A firm that runs drone racing days needs a small quadcopter to hire out. Customers fly it through a live video link. Most are beginners, who hit gates, posts and the ground many times a day, in dry weather over dusty grass. The firm's staff repair the craft on a field table between heats, so damage at one corner must not put the whole craft out of use.

It is delivered wired and assembled, without propellers and battery pack. The firm already stocks propellers, packs, straps, pilot's cameras, circuit boards and spare motors, and the craft must accept them. Some customers also carry an action camera on top. Between events each craft lies in a case compartment with its propellers off.

| Need | Target or limit |
|---|---|
| Volume | 1,000 a year |
| Size, propellers and pack off | 210 x 210 x 50 mm at most |
| Mass, propellers and pack off | 300 g at most |
| Propellers | four, 127 mm, on M5 shafts |
| Full thrust | 10 N per propeller |
| Motor speed, unloaded at 14.8 V | 40,000 rpm |
| Rise of a motor against the body at full thrust | 0.6 mm at most |
| Pack | 14.8 V, 1.55 Ah, 180 g, XT60 plug, 20 mm straps |
| Heat on one pack | 2 minutes |
| Pilot's camera | 26 mm body, M2 pivots on faces 28 mm apart |
| Camera tilt | level to 40° up, set by hand |
| Action camera on top | 120 g |
| Hard landing | 20 g, nothing bent or shifted |
| Structure at one corner | replaced with hand tools, no soldering |
| Circuit boards | 30.5 x 30.5 mm, M3 |
| Motor foot | 16 x 19 mm cross, M3 |
| Optional video aerial | SMA socket, 6.5 mm hole |

# The design

**What the craft has to survive**

At the mass limit, with pack, action camera and about 20 g of propellers, it flies at 300 + 180 + 120 + 20 = 620 g, or 6.1 N. Four propellers give 40 N, so hovering takes about 1.5 N each. Full thrust of 10 N per motor sets the stiffness. Landings set the strength: at 20 g the action camera presses with 0.12 x 9.81 x 20 = 24 N. A direct hit on one corner can exceed anything in the table, so that corner must be cheap in time to replace.

**How far apart the propellers sit**

I place the motors on a square, 110 mm from the centre, so that the craft handles alike in pitch and roll. Neighbouring axes are 155.6 mm apart and the 127 mm discs clear each other by 28.6 mm.

The body sets the diagonal. The camera needs 28 mm between its walls, which puts the front standoffs at x ±16.5, y 37.5. On a 200 mm diagonal a standoff's axis would be 63.6 mm from the motor; less its 2.5 mm radius, that is inside the 63.5 mm disc. At 220 mm the standoff clears the disc by 7 mm. A 240 mm diagonal also fits the case, but adds 10 mm to every arm and makes it heavier and softer.

**Four arms or one plate**

A single X-shaped plate has no joints, but one bent corner scraps it, and changing it means stripping the craft. I use four identical arms between a 2 mm bottom plate and a 1.5 mm clamp plate. Each is held by M3 bolts 21.6 and 36 mm from the centre. The inner bolts fall on the 30.5 mm board pattern, so they also carry the boards. The roots are mitred and stand 0.03 mm apart, so a sideways blow is passed to the neighbours.

Thrust puts 10 x (110 - 36) = 740 N mm on the bolt pair. Over 14.4 mm that is 51 N at the inner bolt and 61 N at the outer, which is little for M3.

**Arm section and material**

The arm is 10.2 mm wide and 4 mm thick, with an underside pocket 5.4 wide and 2.6 deep. The pocketed section has I = 33 mm⁴. From the clamp's edge to the motor is 69 mm, so in 7075-T6 the arm's own rise is 10 x 69³ / (3 x 71,700 x 33) = 0.46 mm. A solid 3 mm arm would rise 0.7 mm. Glass-filled nylon at 8 GPa, even solid and 4 mm thick, would rise about 2.7 mm.

Carbon-epoxy sheet is the serious rival: at about 60 GPa a solid arm would be stiff enough and some 4 g lighter. I accept the extra mass because aluminium bends visibly where carbon splinters, and hire staff must judge damage at a glance.

Stress at the pocket is 573 N mm x 2.4 / 33 = 42 MPa. The arm therefore takes a set at roughly 120 N on the motor. The tip runs 7 mm beyond the motor's bell, so a post met in line with the arm strikes it before the motor.

**Motors and current**

An ideal 127 mm propeller needs about 180 W for 10 N. A real one at 65% of ideal needs 275 W, or 0.09 N m at an estimated 29,000 rpm. A bought 2205 outrunner of 2,700 rpm/V gives 3.54 mN m/A x 28 A = 0.099 N m. That is enough with little to spare, so thrust must be measured. Unloaded, 2,700 x 14.8 gives 40,000 rpm. No reducer is needed. Propeller pull passes through the shaft, clip and shim into the lower of two 3 x 8 x 4 mm ball bearings. These are shielded, not sealed, and the bell is vented, so their life over dusty grass has to be tested.

Four motors draw 112 A in bursts. The XT60 is rated 60 A, 180 A in bursts, and each speed controller 30 A. I estimate a mean of 39 A, so two minutes use 1.3 Ah.

**Boards over conducting plates**

The bought flight controller, which includes the speed controllers, floats in silicone grommets 2.3 mm above the clamp plate. Its lowest parts still clear that plate by 1.4 mm. Nylon posts run down the M3 x 15 bolts, squeeze each grommet by 0.4 mm, and carry the distribution board above.

The pack hangs underneath, because the top belongs to the action camera. On the bare bottom plate it would lie on screw heads 1.65 mm high, so a 3 mm silicone pad is glued under the plate, open at the heads and strap windows. At 20 g the craft presses on the pack with 0.44 x 9.81 x 20 = 86 N. Over about 1,600 mm², at some 5 MPa, that squeezes the pad by 0.03 mm, and the heads stay 1.3 mm clear. Each strap goes round a 5 mm rib between two windows of the bottom plate. The XT60 is soldered mouth down on a tongue at the left, beside the pack and over 20 mm outside the propeller discs, so the craft has no loose battery lead of its own to reach a blade.

Motor leads run in sleeves on top of the arms to pads on the flight controller. One slack 14 AWG pair and a thin plug-in harness join the boards. The camera lead has slack for tilting, and the transmitter's lead has slack for lifting the top plate.

**Holding the camera at its angle**

The camera pivots between two 1.5 mm aluminium walls, tabbed into both plates. Its case sweeps a radius of 13.9 mm and the pivot is 14.15 mm below the top plate. With 16.85 mm below the pivot, this gives the 31 mm standoffs. The lens rises through a notch in the top plate and stops at 47°.

Two M2 screws at about 100 N hold the tilt: 2 x 100 x 0.2 x 1.9 mm = 76 N mm. At 20 g the 12 g camera pulls 2.35 N. Even if all of that acted at the lens's front, 23.3 mm out, it would make only 55 N mm.

**A roof that radio passes through**

The top plate and the aerial mount carry no thrust. Both are 2 mm phenolic laminate, which is light, insulating and transparent to radio; the video transmitter is taped underneath. The action camera's 24 N, midway along the 74.5 mm between standoffs, makes 24 x 74.5 / 4 = 447 N mm. The narrowest section, 12.6 mm of 2 mm sheet, then takes 53 MPa, about half the laminate's strength. The mount is a separate piece, so a torn-off aerial costs only that piece.

**Making a thousand a year**

All the flat pieces are routed from sheet, or knife-cut in the case of the silicone pad, which needs no dedicated tooling and lets spares be cut in the same run. Aluminium plates are deburred and anodised. Standoffs are turned from 5 mm bar. The distribution board is made to order; motors, camera, flight controller and fasteners are bought.

**Building it and mending it**

1. Glue the pad under the bottom plate, lay the arms on top, add the clamp plate with its press nuts, and drive eight bolts from below.
2. Fit the motors and sleeves, then the flight controller, and solder the motor and supply leads to its open top.
3. Add posts and distribution board, solder the supply leads into it, and add nylon nuts.
4. Add camera with walls, standoffs, top plate and aerial mount.

To change an arm, take off the pack, remove four motor screws and the arm's two bolts, and ease the neighbouring bolts. Lift the motor a little, and the arm slides outwards while the motor stays on its leads. Changing a motor is slower: its joints lie under the distribution board and need a soldering iron.

**Check against the brief**

| Target | Verdict |
|---|---|
| 1,000 a year | met: routing, knife-cutting, turning and bought parts |
| 210 x 210 x 50 mm | met: 187 x 187 mm; 43.4 mm high with the lens fully up |
| 300 g | to be weighed, with little to spare: the pieces add up to about 291 g with the distribution board bare, leaving 9 g for its components and for the lens guard, shoe and fuse below; any excess must come off the plates |
| 127 mm propellers, M5 | met: discs 28.6 mm apart, M5 shafts |
| 10 N thrust | to be tested |
| 40,000 rpm | met by the motor's rating |
| 0.6 mm rise | to be tested: the arm alone bends 0.46 mm, and the clamped root adds to that |
| Pack, plug, straps | met: XT60 fitted, 20 mm straps in windows 22 mm long |
| 2 minute heat | to be tested |
| Camera fit and tilt | met: 28 mm bay, up to 47° |
| 120 g on top | weight carried by calculation; how firmly it can be held on the plate is to be tested |
| 20 g landing | missed until the pack has its shoe; the rest is to be tested, though top plate and camera clamp hold by calculation |
| Corner changed without soldering | to be tested: the inner bolt must also unscrew from the nylon post above it, with thread lock set |
| Boards, motor foot, SMA | met: M3 bolts on 30.5 mm, foot slots spanning 16 to 19 mm, 6.5 mm hole |

Weak spots, all still open:
- The level lens stands 7 mm ahead of the plates' horns. That keeps its view clear but exposes it to a head-on hit. Longer horns or a bumper must cover it, their shape worked out against the view.
- The pack takes belly landings, and a pierced pack burns. The pad keeps the screw heads off it, but nothing guards it from stones below. That need is missed: a tough shoe must be strapped under the pack, its size worked out from the firm's packs and its material by trial. Pad and shoe are both to be proved in 20 g drops.
- The distribution board is sized for bursts; 112 A held in still air would overheat it. The flight controller reads the current through the harness and must be set to cut thrust back after a burst, which the model doesn't include yet; how long the board bears 112 A, and so the time to set, has to be measured.
- The battery rail has no fuse, and pulling the plug is the only hard disconnect. A crash can short the rail through the aluminium, so this need is missed: a fuse must follow the plug, chosen by test to carry 112 A bursts yet open on a short, and its place on the distribution board has to be worked out. The radio's arming switch stops the propellers before anyone reaches for the plug.

The model that follows has the arming switch and the pad, but not the lens guard, the shoe or the fuse. Shoe, fuse, the measured time limit and the drops all guard against fire, so all hold up its release.

design.py (build123d, millimetres) builds the pieces and their assembly, and ends with product, the parts list, where each made piece names the folder of its shop programs. Its other words: bodies: what moves as one, the first standing still; joins: how the copies of a body hold; joints: a tree, each at 0 in the pose drawn; holds_by: the pair that keeps a setting, or hand, or load; cables: drawn only; order: each copy with the way it comes from, and how far; show: about six seconds of the product at work; in_place: wound, tied or threaded where it sits; yearly: how many are made in a year; spec: the ratings, loads, sizes and flows of such a product; drives: what moves each axis; tools: tool points with their payload; balances: it walks, flies, swims or balances. Part 1 of 2:

FILE: design.py
"""XBEE-X V2 five-inch FPV racing quadcopter: +y is forward, and the frame stands on its battery pad."""
import math

from build123d import *


# ---- Frame ----
MOTOR_RADIUS = 110                      # centre to motor axis
ARM_ANGLES = (315, 45, 135, 225)        # motors 1 to 4: rear right, front right, front left, rear left
ARM_T, PLATE_T, CLAMP_T, WALL_T = 4, 2, 1.5, 1.5
ARM_CHAMFER = 0.7
M3, M3_CLEAR, M3_CORE, M2, M2_CLEAR = 3, 3.2, 2.5, 2, 2.2
HEAD_D, HEAD_H = 5.7, 1.65              # ISO 7380 M3
STACK_PITCH = 30.5                      # the standard 30.5 x 30.5 board pattern
INNER_BOLT, OUTER_BOLT = STACK_PITCH / math.sqrt(2), 36
FOOT_SHORT, FOOT_LONG = 16, 19          # the standard 16 x 19 motor cross
SHAFT_RELIEF_D = 7
ROOT_GAP = 0.02                         # the four mitred roots butt at the centre and key each other
ARM_POCKETS, POCKET_W, POCKET_DEPTH = [(6, 17), (50, 103)], 5.4, 2.6     # in the arm's underside, from and to; they take mass from the aluminium
STANDOFF_D, STANDOFF_L, STANDOFF_THREAD, STANDOFF_DRILL, STANDOFF_LAND, STANDOFF_CHAMFER = 5, 31, 6, 8.5, 2.5, 0.2
FRONT_POST, REAR_POST = (16.5, 37.5), (13.75, -37)
PRESS_NUT_D, PRESS_NUT_H, PRESS_HOLE, PRESS_SHANK, PRESS_DEPTH = 5.5, 1.5, 4.2, 4.25, 1.3
CAMERA_BAY = 28
PIVOT_Y, PIVOT_Z, TILT = 31, 21.85, 35
TILT_RANGE = (-30, 47)
WALL_X = (CAMERA_BAY + WALL_T) / 2
TAB_SLOT_L, TAB_SLOT_W = 6.3, 1.7
TAB_W, TAB_RELIEF_R, TAB_RELIEF_AT = 5.4, 0.55, 0.35     # the tab's corners meet the slot's round ends
WALL_NIP = 0.05                         # a camera wall is this much taller than the standoffs, so that the plates clamp it
SMA_D, SMA_Y = 6.5, -50.2               # takes an SMA bulkhead socket
BATTERY_PAD_W, BATTERY_PAD_L, BATTERY_PAD_R, BATTERY_PAD_T, BATTERY_PAD_HOLE = 32, 78, 4, 3, HEAD_D + 1     # it keeps the pack off the screw heads

Z_BOTTOM = BATTERY_PAD_T
Z_ARM = Z_BOTTOM + PLATE_T
Z_PAD = Z_ARM + ARM_T
Z_DECK = Z_PAD + CLAMP_T
Z_TOP = Z_ARM + STANDOFF_L
Z_MOUNT = Z_TOP + PLATE_T

# Outlines are corners (x, y, radius) of the right half, from the centre line round to the centre line.
# The arm lies along +y, with x across.
ARM_HALF = [(0, 137.4, 3.1), (5.8, 120.7, 3), (13.7, 117.5, 4), (7.2, 110, 3.5), (12.4, 103, 5), (5.1, 94, 12), (5.1, 5.1 + ROOT_GAP, 1), (0, ROOT_GAP, 1)]
EAR_W, EAR_END, EAR_R, EAR_BLEND, CROTCH_R = 12, 41.2, 5.5, 12, 1.2
CENTRE_HOLE_D = 8
BOTTOM_HALF = [(0, 41, 12), (8, 43, 2), (10.6, 47.6, 1), (19.8, 40.3, 4), (18, 24, 0), (18.5, 12, 0), (18.5, -12, 0), (17.4, -24, 0),
               (17.8, -37.5, 4), (10.2, -45.4, 1.2), (9, -42.6, 1), (9, -39.6, 0.85), (7.2, -39.6, 0.85), (7.2, -43.3, 0.3), (0, -42.3, 20)]
TAIL_WINDOW = [(2.5, -35, 2), (8.6, -35, 3), (13.2, -29.5, 4), (13.2, -21.9, 1.5), (2.5, -11.2, 1.2)]
NOSE_WINDOW = [(2.5, 35, 2), (11, 35, 2), (11, 19.7, 1.5), (2.5, 11.2, 1.2)]     # a 20 mm battery strap goes round the rib of each pair of windows
TOP_HALF = [(0, 34.7, 12), (7.7, 37.8, 2), (10.5, 47.7, 0.8), (19.2, 40.3, 5), (20.9, 31, 4), (17.4, 20, 20), (16.5, 11.9, 1), (15.7, 11, 1),
            (15.7, -9.8, 1), (16.6, -10.7, 1), (16.6, -26.5, 5), (19.5, -31, 3), (16.4, -40.7, 3.5), (11, -40.7, 2), (8.5, -37.5, 2), (0, -37.5, 0)]
TOP_WINDOWS = [[(0, 29.2, 12), (10.9, 33.8, 1.2), (10.9, 28.2, 2), (0, 19.9, 2.5)],
               [(0, 14.5, 4), (7.4, 17.1, 1.2), (7.4, 4, 5), (0, -3, 3)],
               [(0, -6.6, 3), (7.4, -13, 4), (7.4, -19.9, 1.2), (0, -17.2, 5)]]
TOP_SLOTS = [(12.6, -10.3, 11.8, 2), (12.6, -31.5, -15.7, 2), (6, -35, -22.3, 2.4)]     # x, from y, to y, width
MOUNT_HALF = [(0, -36.3, 0), (8.8, -36.3, 2), (12, -33.2, 2.5), (17.5, -33.2, 3.4), (17.5, -40.2, 3.4), (9.6, -41.8, 5), (7.5, -49.6, 1.5),
              (8.8, -51.3, 2), (8.2, -57.7, 4.2), (0, -57.3, 20)]
TIE_SLOT_PITCH, TIE_SLOT_Y, TIE_SLOT_L, TIE_SLOT_W = 7.8, -40.7, 4.8, 2.1
WALL_FRONT, WALL_REAR, WALL_WAIST = 3.9, -6, -4.4                        # from the pivot

# ---- Motor, a bought 2205 2700 KV: heights from the arm's top face ----
MOTOR_R = 13.95
BASE_H, FLOOR_T, FOOT_R, FOOT_CHAMFER, SKIRT_R, SKIRT_H, RIM_Z, RIM_CHAMFER, DISH_R = 5.6, 3, 12.5, 0.6, 11.5, 2.3, 4.1, 0.3, 11.2
FOOT_SPAN, RIB_SPAN, RELIEF_W, FOOT_SLOT_W = 22, 9, 2, 0.8               # spans in degrees
NOTCH_W, NOTCH_H, NOTCH_X, NOTCH_R = 7.6, 4.6, 7.2, 1.6
FLOOR_VENT_R, FLOOR_VENT_W, FLOOR_VENT_SPAN = 8.6, 3, 22
CLIP_ROOM_R, CLIP_ROOM_H, CLIP_WAY_W = 5.6, 1.6, 6.6
COLUMN_R, COLUMN_TOP, SEAT_R, STEP_R, LEAD_IN = 5, 12.6, 5.6, 3.5, 0.3
BEARING_ID, BEARING_OD, BEARING_W, INNER_RING_OD, BALL_CIRCLE, BALL_D = 3, 8, 4, 4.4, 5.4, 1.6     # 693ZZ
BEARING_SEAT_D, JOURNAL_D = BEARING_OD - 0.01, BEARING_ID - 0.005        # the middles of N7 and g6
COLUMN_FLAT = 4.7                                                        # it clocks the stator
LOWER_BEARING_Z, UPPER_BEARING_Z = CLIP_ROOM_H, COLUMN_TOP - BEARING_W
STATOR_R, STATOR_H, STATOR_Z, TEETH, TOOTH_W, YOKE_R, SHOE_R, SLOT_OPENING = 11, 5, 6.4, 12, 1.9, 6.3, 10.3, 1.6
COIL_TURNS = [(6.5, 3.2, 1.5), (7.4, 3.7, 1.9), (8.3, 4.15, 2.1), (9.2, 4.6, 1.9)]     # radius, width, end turn's height
TURN_W, GLUE_GAP = 0.95, 0.02
POLES, AIR_GAP, MAGNET_SPAN = 14, 0.2, 21                                # the magnets are as tall as the stator
RING_Z, RING_H, RING_IR, RING_CHAMFER = 5.9, 7, 12.9, 0.2
CAP_Z = RING_Z + RING_H
SPIGOT_H, SPIGOT_IR, RING_FIT, SHAFT_FIT = 1.45, 11.9, 0.03, 0.01
COMB_H, COMB_W, COMB_SPAN = 1.5, 0.7, 4.3                                # the cap's teeth between the magnets
CAP_TOP, CAP_TOP_R, CAP_RIM_H, CAP_EDGE = 17.9, 11.4, 0.3, 0.5
CAP_CEILING, CAP_ROOM_R, HUB_R, HUB_Z = 16.8, 10.9, 4.2, 14
VENTS, VENT_Z, VENT_L, VENT_W = 6, 15.45, 10.3, 3.2
VENT_ANGLES = (21, 17, 18, 3)
VENT_FLOOR = 9.2                                                         # the vents are cut this near to the axis
PROP_SEAT_R, PROP_SEAT_Z, SERRATIONS, SERRATION_DEPTH, SERRATION_R = 5.1, 18.9, 16, 0.2, 3.4
PROP_D, PROP_PITCH, THREAD_Z, SHAFT_TOP, TIP_CHAMFER, CENTRE_D = 5, 0.8, 22.4, 32.8, 0.6, 1.4     # M5 propeller shaft
HUB_BORE, COLLAR_R, COLLAR_T, SHOULDER_R = 5.5, 3.4, 1, 2.1
SHIM_T, SHIM_D, CLIP_T, CLIP_D, GROOVE_D, GROOVE_W, SHAFT_END = 0.2, 4.4, 0.6, 6, 2.3, 0.65, -0.3     # DIN 6799 2.3
END_PLAY = 0.05                                                          # set by picking a shim of 0.1, 0.2 or 0.3
GROOVE_TOP = LOWER_BEARING_Z - SHIM_T - END_PLAY
LEAD_D, LEAD_PITCH, LEAD_Z, LEAD_X = 1.7, 1.8, 2.9, -8.5                 # 20 AWG silicone wire
SLEEVE_ROWS = [(42.3, 3.1, 7.6, 3.2), (52, 2.8, 7, 3), (65, 2.3, 6.8, 2.8), (81, 1.9, 6.6, 2.8), (92, 2.7, 6.6, 2.8)]     # radius, height, width, depth
SLEEVE_WALL, CUFF_END, CUFF_W, CUFF_H = 0.3, 99.5, 7.2, 3.2

# ---- Board stack ----
BOARD_W, BOARD_T, BOARD_R = 36, 1.6, 2
DAMPER_D, DAMPER_HOLE, DAMPER_FLANGE, DAMPER_SQUEEZE = 5.8, 4, 1, 0.2    # M3 silicone grommet in the lower board's holes
POST_AF, POST_H, POST_STUD, POST_THREAD, NUT_H = 5.5, 5, 6, 3.8, 2.4
STACK_BOLT_L = 15                                                        # its tip stays clear of the floor of the post's thread
Z_CONTROLLER = Z_DECK + PRESS_NUT_H + DAMPER_FLANGE - DAMPER_SQUEEZE
Z_PARTS = Z_CONTROLLER + BOARD_T
Z_POST = Z_PARTS + DAMPER_FLANGE - DAMPER_SQUEEZE
Z_POWER = Z_POST + POST_H
PAD_X, PLUS_PAD_Y, MINUS_PAD_Y, SMALL_PAD_Y = 15.2, 10, 5.5, 1.6
SIDE_PAD, SMALL_PAD = (4.4, 3.3), (3.6, 2.2)                             # narrow enough to leave 1 mm and more between poles
PLUG_X, PLUG_W, PLUG_H, PLUG_L, PLUG_CORNER = -24.6, 15.6, 8.2, 16, 2.6  # XT60, mouth down beside the underslung pack
PLUG_PINS, PIN_D, CUP_D, CUP_L, CUP_HOLE = 7.2, 3.5, 4.4, 3, 4.5
TONGUE_END, TONGUE_W = -29, 19                                           # the power board's tongue for the plug
FEED_PLUS, FEED_MINUS, FEED_HOLE = (1.5, -12.5), (7.5, -12.5), 2.3       # the power board's holes for the leads to the lower board
HARNESS_AT, VIDEO_AT = (-7.5, -12.5), (-8.5, -16.5)
FEED_D, SIGNAL_D, SIGNAL_PITCH, COAX_D = 3.5, 0.8, 2, 1.1                # 14 AWG, 28 AWG
SOLDER_H, SUPPLY_PAD, SUPPLY_PAD_AT = 0.3, (6, 4.2), (-14.8, 2.7)        # the lower board's one pair of battery pads
PHASE_PAD, PHASE_PAD_XS, PHASE_PAD_Y = (2.6, 3.6), (9.6, 5.8, 2), 16     # on its top face, at the front and rear edges
LEAD_LANES, LEAD_LANE_Z = (-3.7, 3.7, 5.5), Z_DECK + 1.2                 # across the arm, at the outer bolt
LEAD_STACK_AT, LEAD_STACK_Z = (13, 19.1), 15.25                           # the leads pass the post one above the other, clear of the camera
FET_W, FET_T, FET_PITCH, FET_BANK_Y = 3.3, 0.9, 3.7, 14.2
HARNESS_SOCKET_Y, CAMERA_SOCKET_Y, AERIAL_AT = -8.7, 9.2, (-8.5, 11.3)   # the posts' corners turn past the sockets
SOCKET_MOUTH_X = -15                                                     # the sockets stand back, so that their plugs go in beside the XT60
VTX_W, VTX_L, VTX_T, VTX_Y, VTX_BOARD_T = 11, 14, 3, -28, 1.2
JST_W, JST_L, JST_H, JST_PITCH = 5, 4.2, 2.9, 1                          # three-pole JST SH socket
UFL_D, UFL_H, UFL_INSET = 2, 1.2, 1.5                                    # U.FL aerial socket

# ---- Camera: y along the lens, from the pivot ----
CASE_W, CASE_R, CASE_BACK, CASE_FRONT, CASE_WALL, COVER_T = 26, 2.5, -4, 3, 1.2, 1.5
NOSE_D, NOSE_Y, NOSE_END, BOSS_D, BOSS_THREAD = 16.5, 8.5, 10, 5, 4.5
LENS_D, LENS_START, LENS_HEAD_D, LENS_HEAD_Y, LENS_END, GLASS_D = 12, 3, 14, 19.5, 23.3, 10     # M12 x 0.5 lens
LOCK_D, LOCK_T, LOCK_RIBS = 15.5, 2, 24
GRIP_D, GRIP_Y, GRIP_T, GRIP_GROUPS, GRIP_PITCH = 14.6, 15, 2, 4, 15     # ribbed collar behind the lens's head; its pitch in degrees
SOCKET_AT, SOCKET_W, SOCKET_H, SOCKET_OUT = (-6, 1), 7, 3.4, 1.5
CASE_SCREW_PITCH, CASE_SCREW_D, CASE_SCREW_L, CASE_SCREW_SINK = 19.6, 1.6, 5, 0.8
PIVOT_WASHER_D, PIVOT_WASHER_T, PIVOT_SCREW_L = 5, 0.5, 6                # DIN 137 spring washer, drawn flat

BASE = (Align.CENTER, Align.CENTER, Align.MIN)
TOP = (Align.CENTER, Align.CENTER, Align.MAX)


def polar(radius, angle, across=0):
    """The point at that radius along a ray, and that far to its left."""
    c, s = math.cos(math.radians(angle)), math.sin(math.radians(angle))
    return radius * c - across * s, radius * s + across * c


def both(x, y):
    return [(x, y), (-x, y)]


def whole(half):
    """The corners of a symmetric outline."""
    return half + [(-x, y, r) for x, y, r in reversed(half) if x]


def rounded(corners):
    """A face from corners (x, y, radius)."""
    turn = sum(a[0] * b[1] - b[0] * a[1] for a, b in zip(corners, corners[1:] + corners[:1]))
    corners = corners if turn > 0 else corners[::-1]
    with BuildSketch(mode=Mode.PRIVATE) as face:
        Polygon(*[corner[:2] for corner in corners], align=None)
        for x, y, radius in corners:
            if radius:
                fillet(face.vertices().sort_by_distance((x, y, 0))[0], radius)
    return face.sketch


def turned(profile):
    """A section of (radius, z) points, to revolve about z."""
    with BuildSketch(Plane.XZ, mode=Mode.PRIVATE) as section:
        Polygon(*profile, align=None)
    return section.sketch


def sector(inner, outer, middle, span):
    """A piece of a ring about the origin."""
    with BuildSketch(mode=Mode.PRIVATE) as face:
        with BuildLine():
            a, b = middle - span / 2, middle + span / 2
            ThreePointArc(polar(outer, a), polar(outer, middle), polar(outer, b))
            Line(polar(outer, b), polar(inner, b))
            ThreePointArc(polar(inner, b), polar(inner, middle), polar(inner, a))
            Line(polar(inner, a), polar(outer, a))
        make_face()
    return face.sketch


def arc_slot(radius, start, end, width):
    """A round-ended slot along a circle about the origin."""
    with BuildSketch(mode=Mode.PRIVATE) as face:
        add(sector(radius - width / 2, radius + width / 2, (start + end) / 2, end - start))
        with Locations(polar(radius, start), polar(radius, end)):
            Circle(width / 2)
    return face.sketch


ARM_BOLTS = [polar(radius, angle) for radius in (INNER_BOLT, OUTER_BOLT) for angle in ARM_ANGLES]
STACK_HOLES, EAR_HOLES = ARM_BOLTS[:4], ARM_BOLTS[4:]
POSTS = both(*FRONT_POST) + both(*REAR_POST)
PLUG_CONTACTS = [(PLUG_X, -PLUG_PINS / 2), (PLUG_X, PLUG_PINS / 2)]      # minus, plus
FOOT_ANGLES = (45, 135, 225, 315)
FOOT_HOLES = [polar(pitch / 2, angle) for pitch, angle in zip((FOOT_LONG, FOOT_SHORT) * 2, FOOT_ANGLES)]
RIB_ANGLES, NOTCH_ANGLES = (90, 270), (0, 180)
RELIEF_R = SKIRT_R + RELIEF_W / 2
RELIEF_END = math.degrees(RELIEF_W / 2 / RELIEF_R)
RELIEFS = [sorted((rib + way * (RIB_SPAN / 2 + RELIEF_END), rib + way * (45 - FOOT_SPAN / 2 - RELIEF_END))) for rib in RIB_ANGLES for way in (1, -1)]
RELIEFS += [(notch - 45 + FOOT_SPAN / 2 + RELIEF_END, notch + 45 - FOOT_SPAN / 2 - RELIEF_END) for notch in NOTCH_ANGLES]


# ---- Plates ----
def ears():
    with BuildSketch(mode=Mode.PRIVATE) as cross:
        for angle in ARM_ANGLES[:2]:
            RectangleRounded(2 * EAR_END, EAR_W, EAR_R, rotation=angle)
    return cross.sketch


def make_arm():
    with BuildPart() as arm:
        with BuildSketch():
            add(rounded(whole(ARM_HALF)), rotation=-90)      # pointed root
        extrude(amount=ARM_T)
        chamfer(arm.edges().filter_by(Plane.XY), ARM_CHAMFER)
        with BuildSketch():
            with Locations((INNER_BOLT, 0), (OUTER_BOLT, 0)):
                Circle(M3_CLEAR / 2)
            with Locations((MOTOR_RADIUS, 0)):
                Circle(SHAFT_RELIEF_D / 2)
                with PolarLocations((FOOT_SHORT + FOOT_LONG) / 4, 4, FOOT_ANGLES[0]):
                    SlotCenterToCenter((FOOT_LONG - FOOT_SHORT) / 2, M3_CLEAR)
        extrude(amount=ARM_T, mode=Mode.SUBTRACT)
        with BuildSketch():
            for start, end in ARM_POCKETS:
                with Locations(((start + end) / 2, 0)):
                    SlotOverall(end - start, POCKET_W)
        extrude(amount=POCKET_DEPTH, mode=Mode.SUBTRACT)
    return arm.part


def make_bottom_plate():
    with BuildPart() as plate:
        with BuildSketch() as outline:
            add(rounded(whole(BOTTOM_HALF)))      # nose
            add(ears())
            crotches = [v for v in outline.vertices() if abs(abs(abs(v.X) - abs(v.Y)) - EAR_W / math.sqrt(2)) < 0.01 and abs(v.X) < 20]
            fillet(crotches, CROTCH_R)
            for window in (TAIL_WINDOW, NOSE_WINDOW):
                for side in (1, -1):
                    add(rounded([(side * x, y, r) for x, y, r in window]), mode=Mode.SUBTRACT)
            with Locations(*both(WALL_X, PIVOT_Y)):
                SlotOverall(TAB_SLOT_L, TAB_SLOT_W, rotation=90, mode=Mode.SUBTRACT)
            with Locations(*ARM_BOLTS, *POSTS):
                Circle(M3_CLEAR / 2, mode=Mode.SUBTRACT)
        extrude(amount=PLATE_T)
    return plate.part


def make_battery_pad():
    """Open at the screw heads and at the strap windows."""
    with BuildPart() as pad:
        with BuildSketch():
            RectangleRounded(BATTERY_PAD_W, BATTERY_PAD_L, BATTERY_PAD_R)
            for window in (TAIL_WINDOW, NOSE_WINDOW):
                for side in (1, -1):
                    add(rounded([(side * x, y, r) for x, y, r in window]), mode=Mode.SUBTRACT)
            with Locations(*STACK_HOLES, *POSTS):
                Circle(BATTERY_PAD_HOLE / 2, mode=Mode.SUBTRACT)
        extrude(amount=BATTERY_PAD_T)
    return pad.part


def make_clamp_plate():
    with BuildPart() as plate:
        with BuildSketch() as outline:
            add(ears())
            fillet(outline.vertices().sort_by_distance((0, 0, 0))[:4], EAR_BLEND)
            Circle(CENTRE_HOLE_D / 2, mode=Mode.SUBTRACT)
            with Locations(*ARM_BOLTS):
                Circle(PRESS_HOLE / 2, mode=Mode.SUBTRACT)
        extrude(amount=CLAMP_T)
    return plate.part


def make_top_plate():
    with BuildPart() as plate:
        with BuildSketch():
            add(rounded(whole(TOP_HALF)))
            for window in TOP_WINDOWS:
                add(rounded(whole(window)), mode=Mode.SUBTRACT)
            for x, start, end, width in TOP_SLOTS:
                with Locations(*both(x, (start + end) / 2)):
                    SlotOverall(end - start, width, rotation=90, mode=Mode.SUBTRACT)
            with Locations(*both(WALL_X, PIVOT_Y)):
                SlotOverall(TAB_SLOT_L, TAB_SLOT_W, rotation=90, mode=Mode.SUBTRACT)
            with Locations(*POSTS):
                Circle(M3_CLEAR / 2, mode=Mode.SUBTRACT)
        extrude(amount=PLATE_T)
    return plate.part


def make_antenna_mount():
    with BuildPart() as plate:
        with BuildSketch():
            add(rounded(whole(MOUNT_HALF)))
            with Locations((0, TIE_SLOT_Y)):
                with GridLocations(TIE_SLOT_PITCH, 0, 3, 1):
                    SlotOverall(TIE_SLOT_L, TIE_SLOT_W, rotation=90, mode=Mode.SUBTRACT)
            with Locations((0, SMA_Y)):
                Circle(SMA_D / 2, mode=Mode.SUBTRACT)
            with Locations(*both(*REAR_POST)):
                Circle(M3_CLEAR / 2, mode=Mode.SUBTRACT)
        extrude(amount=PLATE_T)
    return plate.part


def make_camera_wall():
    """x forward and y up, from the pivot."""
    low, high = Z_ARM - PIVOT_Z - WALL_NIP / 2, Z_TOP - PIVOT_Z + WALL_NIP / 2
    tab, foot, head = TAB_W / 2, low - PLATE_T + 0.1, high + PLATE_T - 0.1
    with BuildPart() as wall:
        with BuildSketch():
            add(rounded([(WALL_REAR, low, 0.5), (-tab, low, 0), (-tab, foot, 0.5), (tab, foot, 0.5), (tab, low, 0), (WALL_FRONT, low, 0), (WALL_FRONT, high, 0),
                         (tab, high, 0), (tab, head, 0.5), (-tab, head, 0.5), (-tab, high, 0), (WALL_REAR - 1, high, 0.5), (WALL_WAIST, -2, 50)]))
            with Locations(*both(tab + TAB_RELIEF_AT, low - TAB_RELIEF_AT), *both(tab + TAB_RELIEF_AT, high + TAB_RELIEF_AT)):
                Circle(TAB_RELIEF_R, mode=Mode.SUBTRACT)      # cutter reliefs at the tabs
            Circle(M2_CLEAR / 2, mode=Mode.SUBTRACT)
        extrude(amount=WALL_T)
    return wall.part


def make_standoff():
    """Diamond-knurled between the end lands."""
    r, c, point = STANDOFF_D / 2, STANDOFF_CHAMFER, 0.3 * M3_CORE
    end = [(r, c), (r - c, 0), (M3 / 2, 0), (M3 / 2, STANDOFF_THREAD), (M3_CORE / 2, STANDOFF_THREAD), (M3_CORE / 2, STANDOFF_DRILL), (0, STANDOFF_DRILL + point)]
    with BuildPart() as standoff:
        revolve(turned(end + [(x, STANDOFF_L - z) for x, z in reversed(end)]), Axis.Z)
    return standoff.part


# ---- Motor ----
def make_motor_base():
    """The leads leave by either of its two notches."""
    bore = BEARING_SEAT_D / 2
    with BuildPart() as base:
        revolve(turned([(CLIP_ROOM_R, 0), (FOOT_R - FOOT_CHAMFER, 0), (FOOT_R, FOOT_CHAMFER), (FOOT_R, SKIRT_H), (MOTOR_R, RIM_Z), (MOTOR_R, BASE_H - RIM_CHAMFER),
                        (MOTOR_R - RIM_CHAMFER, BASE_H), (DISH_R, BASE_H), (DISH_R, FLOOR_T), (SEAT_R, FLOOR_T), (SEAT_R, STATOR_Z), (COLUMN_R, STATOR_Z),
                        (COLUMN_R, COLUMN_TOP - LEAD_IN), (COLUMN_R - LEAD_IN, COLUMN_TOP), (bore + LEAD_IN, COLUMN_TOP), (bore, COLUMN_TOP - LEAD_IN),
                        (bore, UPPER_BEARING_Z), (STEP_R, UPPER_BEARING_Z), (STEP_R, LOWER_BEARING_Z + BEARING_W), (bore, LOWER_BEARING_Z + BEARING_W),
                        (bore, CLIP_ROOM_H + LEAD_IN), (bore + LEAD_IN, CLIP_ROOM_H), (CLIP_ROOM_R, CLIP_ROOM_H)]), Axis.Z)
        for start, end in RELIEFS:      # they leave the feet and ribs standing
            extrude(arc_slot(RELIEF_R, start, end, RELIEF_W), amount=SKIRT_H, mode=Mode.SUBTRACT)
        with BuildSketch(Plane.XY.offset(SKIRT_H - FOOT_SLOT_W)):
            for angle in FOOT_ANGLES:
                add(sector(SKIRT_R, MOTOR_R, angle, 2 * (45 - RIB_SPAN)))
        extrude(amount=FOOT_SLOT_W, mode=Mode.SUBTRACT)
        with BuildSketch():
            with Locations(*both(NOTCH_X + MOTOR_R / 2, 0)):
                RectangleRounded(MOTOR_R, NOTCH_W, NOTCH_R)
        extrude(amount=NOTCH_H, mode=Mode.SUBTRACT)
        Box(2 * MOTOR_R, CLIP_WAY_W, CLIP_ROOM_H, align=BASE, mode=Mode.SUBTRACT)      # the clip slides in from a notch
        with Locations((COLUMN_FLAT, 0, STATOR_Z)):
            Box(COLUMN_R, 2 * COLUMN_R, COLUMN_TOP, align=(Align.MIN, Align.CENTER, Align.MIN), mode=Mode.SUBTRACT)
        with BuildSketch():
            for angle in RIB_ANGLES:
                add(arc_slot(FLOOR_VENT_R, angle - FLOOR_VENT_SPAN / 2, angle + FLOOR_VENT_SPAN / 2, FLOOR_VENT_W))
            with Locations(*FOOT_HOLES):
                Circle(M3 / 2)
        extrude(amount=FLOOR_T, mode=Mode.SUBTRACT)
    return base.part


CAP_OUTSIDE = [(MOTOR_R, CAP_Z), (MOTOR_R, CAP_Z + CAP_RIM_H), (MOTOR_R - CAP_EDGE, CAP_Z + CAP_RIM_H + CAP_EDGE), (CAP_TOP_R + CAP_EDGE, CAP_TOP - CAP_EDGE),
               (CAP_TOP_R, CAP_TOP), (PROP_SEAT_R, CAP_TOP), (PROP_SEAT_R, PROP_SEAT_Z)]
SPIGOT_R, SPIGOT_Z = RING_IR + RING_FIT / 2, CAP_Z - SPIGOT_H


def make_bell_cap():
    bore = HUB_BORE / 2
    with BuildPart() as cap:
        revolve(turned([*CAP_OUTSIDE, (bore, PROP_SEAT_Z), (bore, HUB_Z + LEAD_IN), (bore + LEAD_IN, HUB_Z), (HUB_R, HUB_Z), (HUB_R, CAP_CEILING),
                        (CAP_ROOM_R, CAP_CEILING), (CAP_ROOM_R, HUB_Z), (SPIGOT_IR, CAP_Z), (SPIGOT_IR, SPIGOT_Z), (SPIGOT_R - LEAD_IN, SPIGOT_Z),
                        (SPIGOT_R, SPIGOT_Z + LEAD_IN), (SPIGOT_R, CAP_Z)]), Axis.Z)
        with BuildSketch(Plane.XY.offset(SPIGOT_Z)):
            for k in range(POLES):
                add(sector(SPIGOT_IR, SPIGOT_IR + COMB_W, 360 * (k + 0.5) / POLES, COMB_SPAN))
        extrude(amount=-COMB_H)
        for k in range(VENTS):
            ray = polar(1, 360 * k / VENTS)
            with BuildSketch(Plane((0, 0, VENT_Z), x_dir=(-ray[1], ray[0], 0), z_dir=(*ray, 0)).offset(MOTOR_R)):
                SlotOverall(VENT_L, VENT_W)
            extrude(amount=-(MOTOR_R - VENT_FLOOR), mode=Mode.SUBTRACT)
        for k in range(SERRATIONS):      # vee grooves that grip the propeller's hub
            ray = polar(1, 360 * k / SERRATIONS)
            with BuildSketch(Plane((0, 0, PROP_SEAT_Z), x_dir=(-ray[1], ray[0], 0), z_dir=(*ray, 0)).offset(SERRATION_R)):
                Rectangle(SERRATION_DEPTH * math.sqrt(2), SERRATION_DEPTH * math.sqrt(2), rotation=45)
            extrude(amount=PROP_SEAT_R - SERRATION_R + 0.1, mode=Mode.SUBTRACT)
        with Locations((0, 0, PROP_SEAT_Z - SERRATION_DEPTH)):
            with PolarLocations(SERRATION_R, SERRATIONS):
                Cone(0, SERRATION_DEPTH, SERRATION_DEPTH, arc_size=180, rotation=(0, 0, 90), align=None, mode=Mode.SUBTRACT)
    return cap.part


def make_flux_ring():
    c = RING_CHAMFER
    with BuildPart() as ring:
        revolve(turned([(RING_IR, RING_Z), (MOTOR_R - c, RING_Z), (MOTOR_R, RING_Z + c), (MOTOR_R, CAP_Z), (RING_IR + c, CAP_Z), (RING_IR, CAP_Z - c)]), Axis.Z)
    return ring.part


JOURNAL_R, SHAFT_SEAT_R = JOURNAL_D / 2, (HUB_BORE + SHAFT_FIT) / 2


def make_motor_shaft():
    """The collar under the hub carries the pull of the propeller nut."""
    with BuildPart() as shaft:
        revolve(turned([(0, SHAFT_END), (JOURNAL_R - LEAD_IN, SHAFT_END), (JOURNAL_R, SHAFT_END + LEAD_IN), (JOURNAL_R, GROOVE_TOP - GROOVE_W),
                        (GROOVE_D / 2, GROOVE_TOP - GROOVE_W), (GROOVE_D / 2, GROOVE_TOP), (JOURNAL_R, GROOVE_TOP), (JOURNAL_R, COLUMN_TOP), (SHOULDER_R, COLUMN_TOP),
                        (SHOULDER_R, HUB_Z - COLLAR_T), (COLLAR_R, HUB_Z - COLLAR_T), (COLLAR_R, HUB_Z), (SHAFT_SEAT_R, HUB_Z), (SHAFT_SEAT_R, PROP_SEAT_Z - LEAD_IN),
                        (PROP_D / 2, PROP_SEAT_Z), (PROP_D / 2, SHAFT_TOP - TIP_CHAMFER), (PROP_D / 2 - TIP_CHAMFER, SHAFT_TOP), (CENTRE_D / 2, SHAFT_TOP),
                        (0, SHAFT_TOP - CENTRE_D / 2 / math.tan(math.radians(30)))]), Axis.Z)
    return shaft.part


def make_stator_core():
    with BuildPart() as core:
        with BuildSketch(Plane.XY.offset(STATOR_Z)):
            Circle(STATOR_R)
            Circle(SHOE_R, mode=Mode.SUBTRACT)
            with PolarLocations(STATOR_R, TEETH, 180 / TEETH):
                Rectangle(3, SLOT_OPENING, mode=Mode.SUBTRACT)
            with PolarLocations((YOKE_R + SHOE_R) / 2, TEETH):
                Rectangle(SHOE_R - YOKE_R + 0.6, TOOTH_W)
            Circle(YOKE_R)
            Circle(COLUMN_R + GLUE_GAP, mode=Mode.SUBTRACT)
            with Locations((COLUMN_FLAT + GLUE_GAP, 0)):
                Rectangle(1, COLUMN_R, align=(Align.MIN, Align.CENTER))
        extrude(amount=STATOR_H)
    return core.part


def make_stator_winding():
    """Twelve coils, the jumper ring under them and three lead-outs."""
    middle = STATOR_Z + STATOR_H / 2
    with BuildPart() as coil:
        for radius, width, end in COIL_TURNS:
            with BuildSketch(Plane.YZ.offset(radius)):
                with Locations((0, middle)):
                    SlotOverall(STATOR_H + 2 * end, width, rotation=90)
                    Rectangle(TOOTH_W, STATOR_H, mode=Mode.SUBTRACT)
            extrude(amount=TURN_W)
    with BuildPart() as winding:
        with PolarLocations(0, TEETH):
            add(coil.part)
        with BuildSketch(Plane.XY.offset(STATOR_Z - 1.4)):
            Circle(7.1)
            Circle(6.2, mode=Mode.SUBTRACT)
        extrude(amount=0.8)
        with BuildSketch(Plane.XY.offset(LEAD_Z - LEAD_D / 2)):
            with Locations((LEAD_X, 0)):
                with GridLocations(0, LEAD_PITCH, 1, 3):
                    Circle(0.6)
        extrude(amount=STATOR_Z - LEAD_Z + LEAD_D / 2 - 0.2)
    return winding.part


def make_magnet():
    with BuildPart() as magnet:
        extrude(sector(STATOR_R + AIR_GAP, RING_IR - GLUE_GAP, 0, MAGNET_SPAN), amount=STATOR_H)
    return magnet.part


def make_bearing_outer():
    """With its balls and shields."""
    r, bore, c = BEARING_OD / 2, INNER_RING_OD / 2 + 0.05, 0.15
    end = [(r, c), (r - c, 0), (STEP_R - 0.1, 0), (STEP_R - 0.1, 0.2), (bore, 0.2)]
    with BuildPart() as ring:
        revolve(turned(end + [(x, BEARING_W - z) for x, z in reversed(end)]), Axis.Z)
        with Locations((0, 0, BEARING_W / 2)):
            Torus(BALL_CIRCLE / 2, BALL_D / 2)
    return ring.part


def washer(bore, outside, thickness):
    with BuildPart() as part:
        Cylinder(outside / 2, thickness, align=BASE)
        Hole(bore / 2)
    return part.part


def make_bearing_inner():
    with BuildPart() as ring:
        Cylinder(INNER_RING_OD / 2, BEARING_W, align=BASE)
        Hole(BEARING_ID / 2)
        with Locations((0, 0, BEARING_W / 2)):
            Torus(BALL_CIRCLE / 2, BALL_D / 2 + 0.03, mode=Mode.SUBTRACT)
    return ring.part


def make_shim():
    return washer(BEARING_ID + 0.05, SHIM_D, SHIM_T)


def make_shaft_clip():
    """Open toward +x."""
    with BuildPart() as clip:
        with BuildSketch():
            Circle(CLIP_D / 2)
            Circle(GROOVE_D / 2, mode=Mode.SUBTRACT)
            Polygon((0, -0.97), (1, -0.97), (CLIP_D / 2, -1.6), (CLIP_D / 2, 1.6), (1, 0.97), (0, 0.97), align=None, mode=Mode.SUBTRACT)
            for angle in (115, 245):
                add(sector(1, 2, angle, 60), mode=Mode.SUBTRACT)
        extrude(amount=CLIP_T)
    return clip.part


def make_lead_sleeve():
    """Heat-shrink over a motor's three leads, with a cuff at the motor."""
    cuff = [(SLEEVE_ROWS[-1][0], SLEEVE_ROWS[-1][1], CUFF_W, CUFF_H), (CUFF_END, LEAD_Z, CUFF_W, CUFF_H)]
    with BuildPart() as sleeve:
        for rows, wall, mode in ((SLEEVE_ROWS, 0, Mode.ADD), (cuff, 0, Mode.ADD), (SLEEVE_ROWS, SLEEVE_WALL, Mode.SUBTRACT), (cuff, 2 * SLEEVE_WALL - 0.1, Mode.SUBTRACT)):
            for radius, height, width, depth in rows:
                with BuildSketch(Plane.YZ.offset(radius)):
                    with Locations((0, height)):
                        SlotOverall(width - 2 * wall, depth - 2 * wall)
            loft(mode=mode)
    return sleeve.part


# ---- Boards ----
def make_power_board():
    with BuildPart() as board:
        with BuildSketch() as outline:
            RectangleRounded(BOARD_W, BOARD_W, BOARD_R)
            with Locations((TONGUE_END / 2, 0)):
                RectangleRounded(-TONGUE_END, TONGUE_W, BOARD_R)
            fillet([v for v in outline.vertices() if math.isclose(v.X, -BOARD_W / 2) and math.isclose(abs(v.Y), TONGUE_W / 2)], 1)
            with Locations(*STACK_HOLES):
                Circle(M3_CLEAR / 2, mode=Mode.SUBTRACT)
            with Locations(*PLUG_CONTACTS):
                Circle(CUP_HOLE / 2, mode=Mode.SUBTRACT)
            with Locations(FEED_MINUS, FEED_PLUS):
                Circle(FEED_HOLE / 2, mode=Mode.SUBTRACT)
        extrude(amount=BOARD_T)
    return board.part


def make_flight_controller():
    """Battery pads and sockets on the left, USB on the right, six phase pads in front and six behind."""
    socket_x = SOCKET_MOUTH_X + JST_L / 2
    # x, y, length, width, height: processor, gyro, text overlay, receiver, speed controller chips, USB and the two sockets
    chips = [(-3.8, -1, 7, 7, 1), (4, 1, 4, 4, 0.9), (0, 10.5, 9.7, 4.4, 1.1), (3, -6, 4, 4, 0.9), *[(x, y, 3, 3, 0.9) for x in (-8.5, 9.5) for y in (-7, 7)],
             (15.4, 0, 5.2, 7.4, 2.5), (socket_x, CAMERA_SOCKET_Y, JST_L, JST_W, JST_H), (socket_x, HARNESS_SOCKET_Y, JST_L, JST_W + JST_PITCH, JST_H)]
    with BuildPart() as board:
        with BuildSketch():
            RectangleRounded(BOARD_W, BOARD_W, BOARD_R)
            with Locations(*STACK_HOLES):
                Circle(DAMPER_HOLE / 2, mode=Mode.SUBTRACT)
        extrude(amount=BOARD_T)
        for x, y, length, width, height in chips:
            with Locations((x, y, BOARD_T)):
                Box(length, width, height, align=BASE)
        with Locations((0, -11.6, BOARD_T)):      # rows of small parts behind and along the right edge
            with GridLocations(2.3, 1.8, 9, 2):
                Box(1.6, 0.9, 0.8, align=BASE)
        with Locations((16, -8.2, BOARD_T), (16, 8.2, BOARD_T)):
            with GridLocations(0, 1.8, 1, 4):
                Box(1.6, 0.9, 0.6, align=BASE)
        with Locations((*AERIAL_AT, BOARD_T)):
            Cylinder(UFL_D / 2, UFL_H, align=BASE)
        with Locations(*[(SUPPLY_PAD_AT[0], side * SUPPLY_PAD_AT[1], BOARD_T) for side in (1, -1)]):
            Box(*SUPPLY_PAD, SOLDER_H, align=BASE)
        with Locations(*[(sx * x, sy * PHASE_PAD_Y, BOARD_T) for x in PHASE_PAD_XS for sx in (1, -1) for sy in (1, -1)]):
            Box(*PHASE_PAD, SOLDER_H, align=BASE)
        with Locations((0, FET_BANK_Y), (0, -FET_BANK_Y)):      # twelve bridge transistors under each row of phase pads
            with GridLocations(FET_PITCH, FET_PITCH, 6, 2):
                Box(FET_W, FET_W, FET_T, align=TOP)
    return board.part


def make_video_transmitter():
    """Its taped face is on z = 0."""
    with BuildPart() as unit:
        Box(VTX_W, VTX_L, VTX_BOARD_T, align=TOP)
        with Locations((0, -0.8, -VTX_BOARD_T)):      # screening can
            Box(VTX_W - 1.5, 6.4, VTX_T - VTX_BOARD_T, align=TOP)
        with Locations((0, (VTX_L - JST_L) / 2, -VTX_BOARD_T)):
            Box(JST_W, JST_L, JST_H, align=TOP)
        with Locations((0, UFL_INSET - VTX_L / 2, -VTX_BOARD_T)):
            Cylinder(UFL_D / 2, UFL_H, align=TOP)
    return unit.part


def make_battery_plug():
    """XT60 male housing: its back is on z = 0, its mouth faces -z, and the cut corners key the minus pole."""
    x, y, c = PLUG_H / 2, PLUG_W / 2, PLUG_CORNER
    section = [(x, y), (-x, y), (-x, c - y), (c - x, -y), (x - c, -y), (x, c - y)]
    with BuildPart() as plug:
        with BuildSketch():
            Polygon(*section, align=None)
            with GridLocations(0, PLUG_PINS, 1, 2):
                Circle(PIN_D / 2, mode=Mode.SUBTRACT)
        extrude(amount=-PLUG_L)
        with BuildSketch(Plane.XY.offset(-PLUG_L)):
            Polygon(*section, align=None)
            offset(amount=-0.8)
        extrude(amount=PLUG_L / 2, mode=Mode.SUBTRACT)
    return plug.part


def make_plug_contact():
    """A pin in the housing, and a solder cup that stands through the board."""
    with BuildPart() as contact:
        Cylinder(PIN_D / 2, PLUG_L - 1, align=TOP)
        fillet(contact.edges().sort_by(Axis.Z)[0], 1)
        Cylinder(CUP_D / 2, CUP_L, align=BASE)
        Cylinder(PIN_D / 2, CUP_L, align=BASE, mode=Mode.SUBTRACT)
        Cylinder(CUP_D / 2, 0.5, align=BASE)
    return contact.part


# ---- Camera ----
CASE_SCREWS = [(x * CASE_SCREW_PITCH / 2, z * CASE_SCREW_PITCH / 2) for x in (1, -1) for z in (1, -1)]


def along_lens(y):
    return Plane((0, y, 0), x_dir=(-1, 0, 0), z_dir=(0, 1, 0))


def make_camera_case():
    with BuildPart() as case:
        for wall, mode in ((0, Mode.ADD), (CASE_WALL, Mode.SUBTRACT)):
            with BuildSketch(along_lens(CASE_BACK)):
                RectangleRounded(CASE_W - 2 * wall, CASE_W - 2 * wall, CASE_R - wall)
            extrude(amount=CASE_FRONT - CASE_BACK - wall, mode=mode)
            with BuildSketch(along_lens(CASE_FRONT - wall)):
                RectangleRounded(CASE_W - 2 * wall, CASE_W - 2 * wall, CASE_R - wall)
            with BuildSketch(along_lens(NOSE_Y - wall)):
                RectangleRounded(NOSE_D - 2 * wall, NOSE_D - 2 * wall, NOSE_D / 2 - wall - 0.5)
            loft(mode=mode)
        with BuildSketch(along_lens(CASE_FRONT)):      # lens holder
            Circle(NOSE_D / 2 - 0.3)
        extrude(amount=NOSE_END - CASE_FRONT)
        with BuildSketch(along_lens(CASE_FRONT)):
            Circle(LENS_D / 2)
        extrude(amount=NOSE_END - CASE_FRONT, mode=Mode.SUBTRACT)
        with BuildSketch(along_lens(CASE_BACK + 1)):      # corner bosses
            with Locations(*CASE_SCREWS):
                Rectangle(4.4, 4.4)
        extrude(amount=CASE_FRONT - CASE_BACK - 1.5)
        with BuildSketch(along_lens(CASE_BACK + 1)):
            with Locations(*CASE_SCREWS):
                Circle(CASE_SCREW_D / 2)
        extrude(amount=CASE_SCREW_L - 1, mode=Mode.SUBTRACT)
        for side in (1, -1):
            with Locations(Plane((side * CAMERA_BAY / 2, 0, 0), z_dir=(side, 0, 0))):
                Cylinder(BOSS_D / 2, BOSS_THREAD + 0.5, align=TOP)
                Cylinder(M2 / 2, BOSS_THREAD, align=TOP, mode=Mode.SUBTRACT)
    return case.part


def make_camera_cover():
    with BuildPart() as cover:
        with BuildSketch(along_lens(CASE_BACK)):
            RectangleRounded(CASE_W, CASE_W, CASE_R)
        extrude(amount=-COVER_T)
        chamfer(cover.faces().sort_by(Axis.Y)[0].edges(), 0.6)
        with Locations((SOCKET_AT[0], CASE_BACK, SOCKET_AT[1])):
            Box(SOCKET_W + 0.4, 4 * COVER_T, SOCKET_H + 0.4, mode=Mode.SUBTRACT)
        with Locations(*[Plane((x, CASE_BACK - COVER_T, z), z_dir=(0, -1, 0)) for x, z in CASE_SCREWS]):
            CounterBoreHole(CASE_SCREW_D / 2 + 0.1, CASE_SCREW_D + 0.1, CASE_SCREW_SINK)
    return cover.part


def make_camera_board():
    """Image sensor in front, socket behind."""
    with BuildPart() as board:
        with BuildSketch(along_lens(CASE_BACK)):
            RectangleRounded(CASE_W - 3, CASE_W - 3, 1.5)
            with Locations(*CASE_SCREWS):
                Circle(CASE_SCREW_D / 2 + 0.1, mode=Mode.SUBTRACT)
        extrude(amount=1)
        with BuildSketch(along_lens(CASE_BACK + 1)):
            Rectangle(10, 9)
        extrude(amount=1.6)
        with Locations((SOCKET_AT[0], CASE_BACK, SOCKET_AT[1])):
            Box(SOCKET_W, COVER_T + SOCKET_OUT, SOCKET_H, align=(Align.CENTER, Align.MAX, Align.CENTER))
    return board.part


def make_lens_barrel():
    r, head = LENS_D / 2, LENS_HEAD_D / 2
    with BuildPart() as lens:
        with BuildSketch():
            Polygon((3, LENS_START), (r, LENS_START), (r, LENS_HEAD_Y), (head, LENS_HEAD_Y), (head, LENS_END - 0.3), (head - 0.3, LENS_END),
                    (GLASS_D / 2 + 0.6, LENS_END), (GLASS_D / 2, LENS_END - 0.8), (GLASS_D / 2, LENS_END - 2.5), (3, LENS_END - 2.5), align=None)
        revolve(axis=Axis.Y)
        with BuildSketch(along_lens(GRIP_Y)):
            Circle(GRIP_D / 2)
            Circle(r - 1, mode=Mode.SUBTRACT)
            for k in (-1, 0, 1):
                with PolarLocations(GRIP_D / 2, GRIP_GROUPS, 40 + k * GRIP_PITCH):
                    Rectangle(1.2, 0.8, mode=Mode.SUBTRACT)
        extrude(amount=GRIP_T)
    return lens.part


def make_lens_glass():
    with BuildPart() as glass:
        with BuildSketch():
            with BuildLine():
                Polyline((0, LENS_END - 0.2), (0, LENS_END - 2.5), (GLASS_D / 2 - GLUE_GAP, LENS_END - 2.5), (GLASS_D / 2 - GLUE_GAP, LENS_END - 1.3))
                TangentArc((0, LENS_END - 0.2), (GLASS_D / 2 - GLUE_GAP, LENS_END - 1.3), tangent=(1, 0))
            make_face()
        revolve(axis=Axis.Y)
    return glass.part


def make_lens_lock_ring():
    with BuildPart() as ring:
        with BuildSketch(along_lens(NOSE_END)):
            Circle(LOCK_D / 2)
            Circle(LENS_D / 2, mode=Mode.SUBTRACT)
            with PolarLocations(LOCK_D / 2, LOCK_RIBS):
                Rectangle(0.7, 0.8, mode=Mode.SUBTRACT)
        extrude(amount=LOCK_T)
    return ring.part


# ---- Fasteners ----
def button_screw(length):
    """ISO 7380 M3."""
    with BuildPart() as screw:
        with BuildSketch(Plane.XZ):
            with BuildLine():
                Polyline((1.3, HEAD_H), (0, HEAD_H), (0, -length), (M3 / 2 - 0.35, -length), (M3 / 2, 0.35 - length), (M3 / 2, 0), (HEAD_D / 2, 0), (HEAD_D / 2, 0.3))
                RadiusArc((1.3, HEAD_H), (HEAD_D / 2, 0.3), 2.9)
            make_face()
        revolve(axis=Axis.Z)
        with BuildSketch(Plane.XY.offset(HEAD_H)):
            RegularPolygon(1, 6, major_radius=False)
        extrude(amount=-1.1, mode=Mode.SUBTRACT)
    return screw.part


def pan_screw(d, length):
    """ISO 7045."""
    with BuildPart() as screw:
        Cylinder(d, 0.8 * d, align=BASE)
        fillet(screw.edges().sort_by(Axis.Z)[-1], 0.42 * d)
        Cylinder(d / 2, length, align=TOP)
        with BuildSketch(Plane.XY.offset(0.8 * d)):
            Rectangle(d, d / 4)
            Rectangle(d / 4, d)
        extrude(amount=-0.45 * d, mode=Mode.SUBTRACT)
    return screw.part


def make_press_nut():
    with BuildPart() as nut:
        Cylinder(PRESS_NUT_D / 2, PRESS_NUT_H, align=BASE)
        chamfer(nut.edges().sort_by(Axis.Z)[-1], 0.2)
        Cylinder(PRESS_SHANK / 2, PRESS_DEPTH, align=TOP)      # its knurl bites 0.2 a side into the plate, and is drawn at its root
        chamfer(nut.edges().sort_by(Axis.Z)[0], 0.2)
        Hole(M3 / 2)
    return nut.part


def make_damping_ring():
    """A grommet, drawn free: the board lies in its groove, from z = 0, and touches nothing hard."""
    flange = [(M3 / 2, -DAMPER_FLANGE), (DAMPER_D / 2 - 0.3, -DAMPER_FLANGE), (DAMPER_D / 2, 0.3 - DAMPER_FLANGE), (DAMPER_D / 2, 0), (DAMPER_HOLE / 2, 0)]
    with BuildPart() as ring:
        revolve(turned(flange + [(r, BOARD_T - z) for r, z in reversed(flange)]), Axis.Z)
    return ring.part


def make_nylon_post():
    with BuildPart() as post:
        with BuildSketch():
            RegularPolygon(POST_AF / 2, 6, major_radius=False)
        extrude(amount=POST_H)
        Cylinder(M3 / 2, POST_H + POST_STUD, align=BASE)
        chamfer(post.edges().sort_by(Axis.Z)[-1], 0.35)
        Cylinder(M3 / 2, POST_THREAD, align=BASE, mode=Mode.SUBTRACT)
    return post.part


def make_nylon_nut():
    with BuildPart() as nut:
        with BuildSketch():
            RegularPolygon(POST_AF / 2, 6, major_radius=False)
            Circle(M3 / 2, mode=Mode.SUBTRACT)
        extrude(amount=NUT_H)
    return nut.part

if __name__ == "__main__":
    arm, wall, standoff, sleeve = make_arm(), make_camera_wall(), make_standoff(), make_lead_sleeve()
    base, core, winding, outer, inner = make_motor_base(), make_stator_core(), make_stator_winding(), make_bearing_outer(), make_bearing_inner()
    cap, ring, shaft, magnet, shim, clip = make_bell_cap(), make_flux_ring(), make_motor_shaft(), make_magnet(), make_shim(), make_shaft_clip()
    press_nut, damper, post, nylon_nut = make_press_nut(), make_damping_ring(), make_nylon_post(), make_nylon_nut()
    contact, pivot_washer, pivot_screw = make_plug_contact(), washer(M2_CLEAR, PIVOT_WASHER_D, PIVOT_WASHER_T), pan_screw(M2, PIVOT_SCREW_L)
    case_screw = pan_screw(CASE_SCREW_D, CASE_SCREW_L)
    m3x5, m3x7, m3x8, m3x10, stack_bolt = (button_screw(length) for length in (5, 7, 8, 10, STACK_BOLT_L))

    arms = [Rot(0, 0, angle) for angle in ARM_ANGLES]
    motors = [place * Pos(MOTOR_RADIUS, 0, Z_PAD) for place in arms]
    bells = [Pos(*polar(MOTOR_RADIUS, angle), Z_PAD) * Rot(0, 0, vent) for angle, vent in zip(ARM_ANGLES, VENT_ANGLES)]
    bearings = [place * Pos(0, 0, z) for place in motors for z in (LOWER_BEARING_Z, UPPER_BEARING_Z)]
    camera = Pos(0, PIVOT_Y, PIVOT_Z) * Rot(TILT, 0, 0)
    pivots = [Pos(side * (CAMERA_BAY / 2 + WALL_T), PIVOT_Y, PIVOT_Z) * Rot(0, side * 90, 0) for side in (1, -1)]
    from_below = Rot(180, 0, 0)

    assembly = Compound(children=[
        Pos(0, 0, Z_BOTTOM) * make_bottom_plate(),  # Bottom plate-1
        Pos(0, 0, Z_BOTTOM - BATTERY_PAD_T) * make_battery_pad(),  # Battery pad-1
        *[place * Pos(0, 0, Z_ARM) * arm for place in arms],  # Arm
        Pos(0, 0, Z_PAD) * make_clamp_plate(),  # Clamp plate-1
        *[Pos(x, y, Z_DECK) * press_nut for x, y in ARM_BOLTS],  # Press nut
        *[Pos(x, y, Z_BOTTOM) * from_below * stack_bolt for x, y in STACK_HOLES],  # Stack bolt
        *[Pos(x, y, Z_BOTTOM) * from_below * m3x10 for x, y in EAR_HOLES],  # Arm bolt
        *[Pos(x, y, Z_ARM) * standoff for x, y in POSTS],  # Standoff
        *[Pos(x, y, Z_BOTTOM) * from_below * m3x5 for x, y in POSTS],  # Standoff screw
        *[Pos(x, y, Z_MOUNT) * m3x5 for x, y in POSTS[:2]],  # Standoff screw
        *[Pos(x, y, Z_MOUNT + PLATE_T) * m3x8 for x, y in POSTS[2:]],  # Mount screw
        Pos(0, 0, Z_TOP) * make_top_plate(),  # Top plate-1
        Pos(0, 0, Z_MOUNT) * make_antenna_mount(),  # Antenna mount-1
        *[Plane.YZ.location * Pos(PIVOT_Y, PIVOT_Z, side * WALL_X - WALL_T / 2) * wall for side in (1, -1)],  # Camera wall
        *[place * base for place in motors],  # Motor base
        *[place * core for place in motors],  # Stator core
        *[place * winding for place in motors],  # Stator winding
        *[place * outer for place in bearings],  # Bearing outer ring
        *[place * inner for place in bearings],  # Bearing inner ring
        *[place * cap for place in bells],  # Bell cap
        *[place * ring for place in bells],  # Rotor flux ring
        *[place * shaft for place in bells],  # Motor shaft
        *[place * Rot(0, 0, 360 * k / POLES) * Pos(0, 0, STATOR_Z) * magnet for place in bells for k in range(POLES)],  # Rotor magnet
        *[place * Pos(0, 0, GROOVE_TOP) * shim for place in motors],  # Shim
        *[place * Pos(0, 0, GROOVE_TOP - GROOVE_W) * clip for place in motors],  # Shaft clip
        *[place * Pos(x, y, -ARM_T) * from_below * m3x7 for place in motors for x, y in FOOT_HOLES],  # Motor screw
        *[place * Pos(0, 0, Z_PAD) * sleeve for place in arms],  # Lead sleeve
        *[Pos(x, y, Z_CONTROLLER) * damper for x, y in STACK_HOLES],  # Damping ring
        Pos(0, 0, Z_CONTROLLER) * make_flight_controller(),  # Flight controller-1
        *[Pos(x, y, Z_POST) * post for x, y in STACK_HOLES],  # Nylon post
        Pos(0, 0, Z_POWER) * make_power_board(),  # Power board-1
        *[Pos(x, y, Z_POWER + BOARD_T) * nylon_nut for x, y in STACK_HOLES],  # Nylon nut
        Pos(0, VTX_Y, Z_TOP) * make_video_transmitter(),  # Video transmitter-1
        Pos(PLUG_X, 0, Z_POWER) * make_battery_plug(),  # Battery plug-1
        *[Pos(x, y, Z_POWER) * contact for x, y in PLUG_CONTACTS],  # Battery plug contact
        camera * make_camera_case(),  # Camera case-1
        camera * make_camera_cover(),  # Camera cover-1
        camera * make_camera_board(),  # Camera sensor board-1
        camera * make_lens_barrel(),  # Lens barrel-1
        camera * make_lens_glass(),  # Lens glass-1
        camera * make_lens_lock_ring(),  # Lens lock ring-1
        *[camera * Pos(x, CASE_BACK - COVER_T + CASE_SCREW_SINK, z) * Rot(90, 0, 0) * case_screw for x, z in CASE_SCREWS],  # Camera screw
        *[place * pivot_washer for place in pivots],  # Pivot washer
        *[place * Pos(0, 0, PIVOT_WASHER_T) * pivot_screw for place in pivots],  # Pivot screw
    ])


# ---- The product ----
def copies(name, first, last=None):
    return [f"{name}-{n}" for n in range(first, (last or first) + 1)]


def thread(male, d, pitch, start, end):
    return {"male": male, "d": d, "pitch": pitch, "from": start, "to": end}


def lens_thread(male, start, end):
    return thread(male, LENS_D, 0.5, [0, start, 0], [0, end, 0])


def loaded_plate(folder):
    return {"folder": folder, "material": "aluminium 7075-T6", "finish": "#3a3a3c anodised"}


def cover_plate(folder):
    return {"folder": folder, "material": "phenolic laminate", "finish": "#3a3a3c plastic"}


def black_screw(length):
    return {"bought": f"ISO7380 M3x{length}, thread lock", "finish": "blackened steel"}


def kit_screw(length):
    """A length between the standard's, as the model trade sells them."""
    return {"bought": f"button head socket screw M3 x {length}, 10.9, thread lock", "material": "bolt steel 23MnB4", "finish": "blackened steel",
            "threads": [thread(True, M3, 0.5, [0, 0, 0], [0, 0, -length])]}


def magnets(n):
    return copies("Rotor magnet", POLES * (n - 1) + 1, POLES * n)


def of_motor(name, n):
    return copies(name, 2 * n - 1, 2 * n)


def motor_leads(angle):
    """From the winding's lead-outs through the sleeve, past the outer bolt and the post, to the phase pads; laid out on the front right arm, and mirrored."""
    sx, sy = (math.copysign(1, v) for v in polar(1, angle))
    ray, leads = ARM_ANGLES[1], []
    for k, (lane, pad_x) in enumerate(zip(LEAD_LANES, PHASE_PAD_XS)):
        rows = [(MOTOR_RADIUS + LEAD_X - 0.6, LEAD_Z), *[row[:2] for row in SLEEVE_ROWS[:0:-1]], (OUTER_BOLT + 9, SLEEVE_ROWS[0][1])]
        way = [(*polar(radius, ray, (k - 1) * LEAD_PITCH), Z_PAD + height, ray, 0) for radius, height in rows]      # x, y, z, bearing back along the lead, climb
        # from the end of the sleeve to the pads
        way += [(*polar(OUTER_BOLT, ray, lane), LEAD_LANE_Z, ray, 0.1 * k),
                (*LEAD_STACK_AT, LEAD_STACK_Z + k * LEAD_PITCH, (10, 25, 30)[k], (0.25, 0.15, 0.15)[k]),
                (pad_x, PHASE_PAD_Y, Z_PARTS + SOLDER_H + LEAD_D / 2, (65, 40, 30)[k], -0.15 * k)]
        leads.append(wire(LEAD_D, "black", *[((sx * x, sy * y, z), (sx * polar(-1, bearing)[0], sy * polar(-1, bearing)[1], climb)) for x, y, z, bearing, climb in way]))
    return leads


def on_camera(x, y, z):
    along, up = polar(y, TILT, z)
    return [x, PIVOT_Y + along, PIVOT_Z + up]


def wire(d, colour, *points):
    return {"d": d, "finish": f"{colour} rubber", "through": [["frame", list(at), list(way)] for at, way in points]}


def feed_lead(colour, hole, side):
    """14 AWG, in a slack bow from a battery pad of the lower board to under its hole in the power board; the stripped end stands up through the hole."""
    (x, y), z = SUPPLY_PAD_AT, Z_POWER - FEED_D / 2
    return wire(FEED_D, colour, ((x, side * y, Z_PARTS + SOLDER_H + FEED_D / 2), (1, 0.2 * side, 0.15)), ((hole[0] - 9.5, side * 4.2, z - 1.2), (1, 0, 0)),
                ((*hole, z), (0, -1, 0.1)))


def harness_lead(colour, k):
    """From a hole in the power board out over the left edge, and in a loop to its keyed plug in the lower board's socket."""
    x, y, edge = HARNESS_AT[0] + k * SIGNAL_PITCH, HARNESS_SOCKET_Y + k * JST_PITCH, -BOARD_W / 2
    high, low = Z_POWER - 1, Z_PARTS + JST_H / 2
    return wire(SIGNAL_D, colour, ((x, HARNESS_AT[1], Z_POWER), (0, 0.5, -1)), ((x - 2.5, y, high - 0.5), (-1, 0, 0)),
                ((edge - 2, y - 0.6, high + 0.3), (-1, 0, 0)), ((edge - 5, y - 1.2, (high + low) / 2 - 0.3), DOWN), ((SOCKET_MOUTH_X, y, low), (1, 0, 0)))


def video_lead(colour, k):
    """From the power board to the transmitter's socket, with slack to lift the top plate and unplug it."""
    y, z = VIDEO_AT[1] + 1.5 - k * JST_PITCH, Z_TOP - VTX_BOARD_T - JST_H / 2
    return wire(SIGNAL_D, colour, ((VIDEO_AT[0] + k * SIGNAL_PITCH, VIDEO_AT[1], Z_POWER + BOARD_T), UP), ((0, y, z - 7), (1, 0, 0)), ((9, y, z - 3.5), UP),
                ((5, y, z), (-1, 0, 0)), ((k * JST_PITCH, VTX_Y + VTX_L / 2, z), (0, -1, 0)))
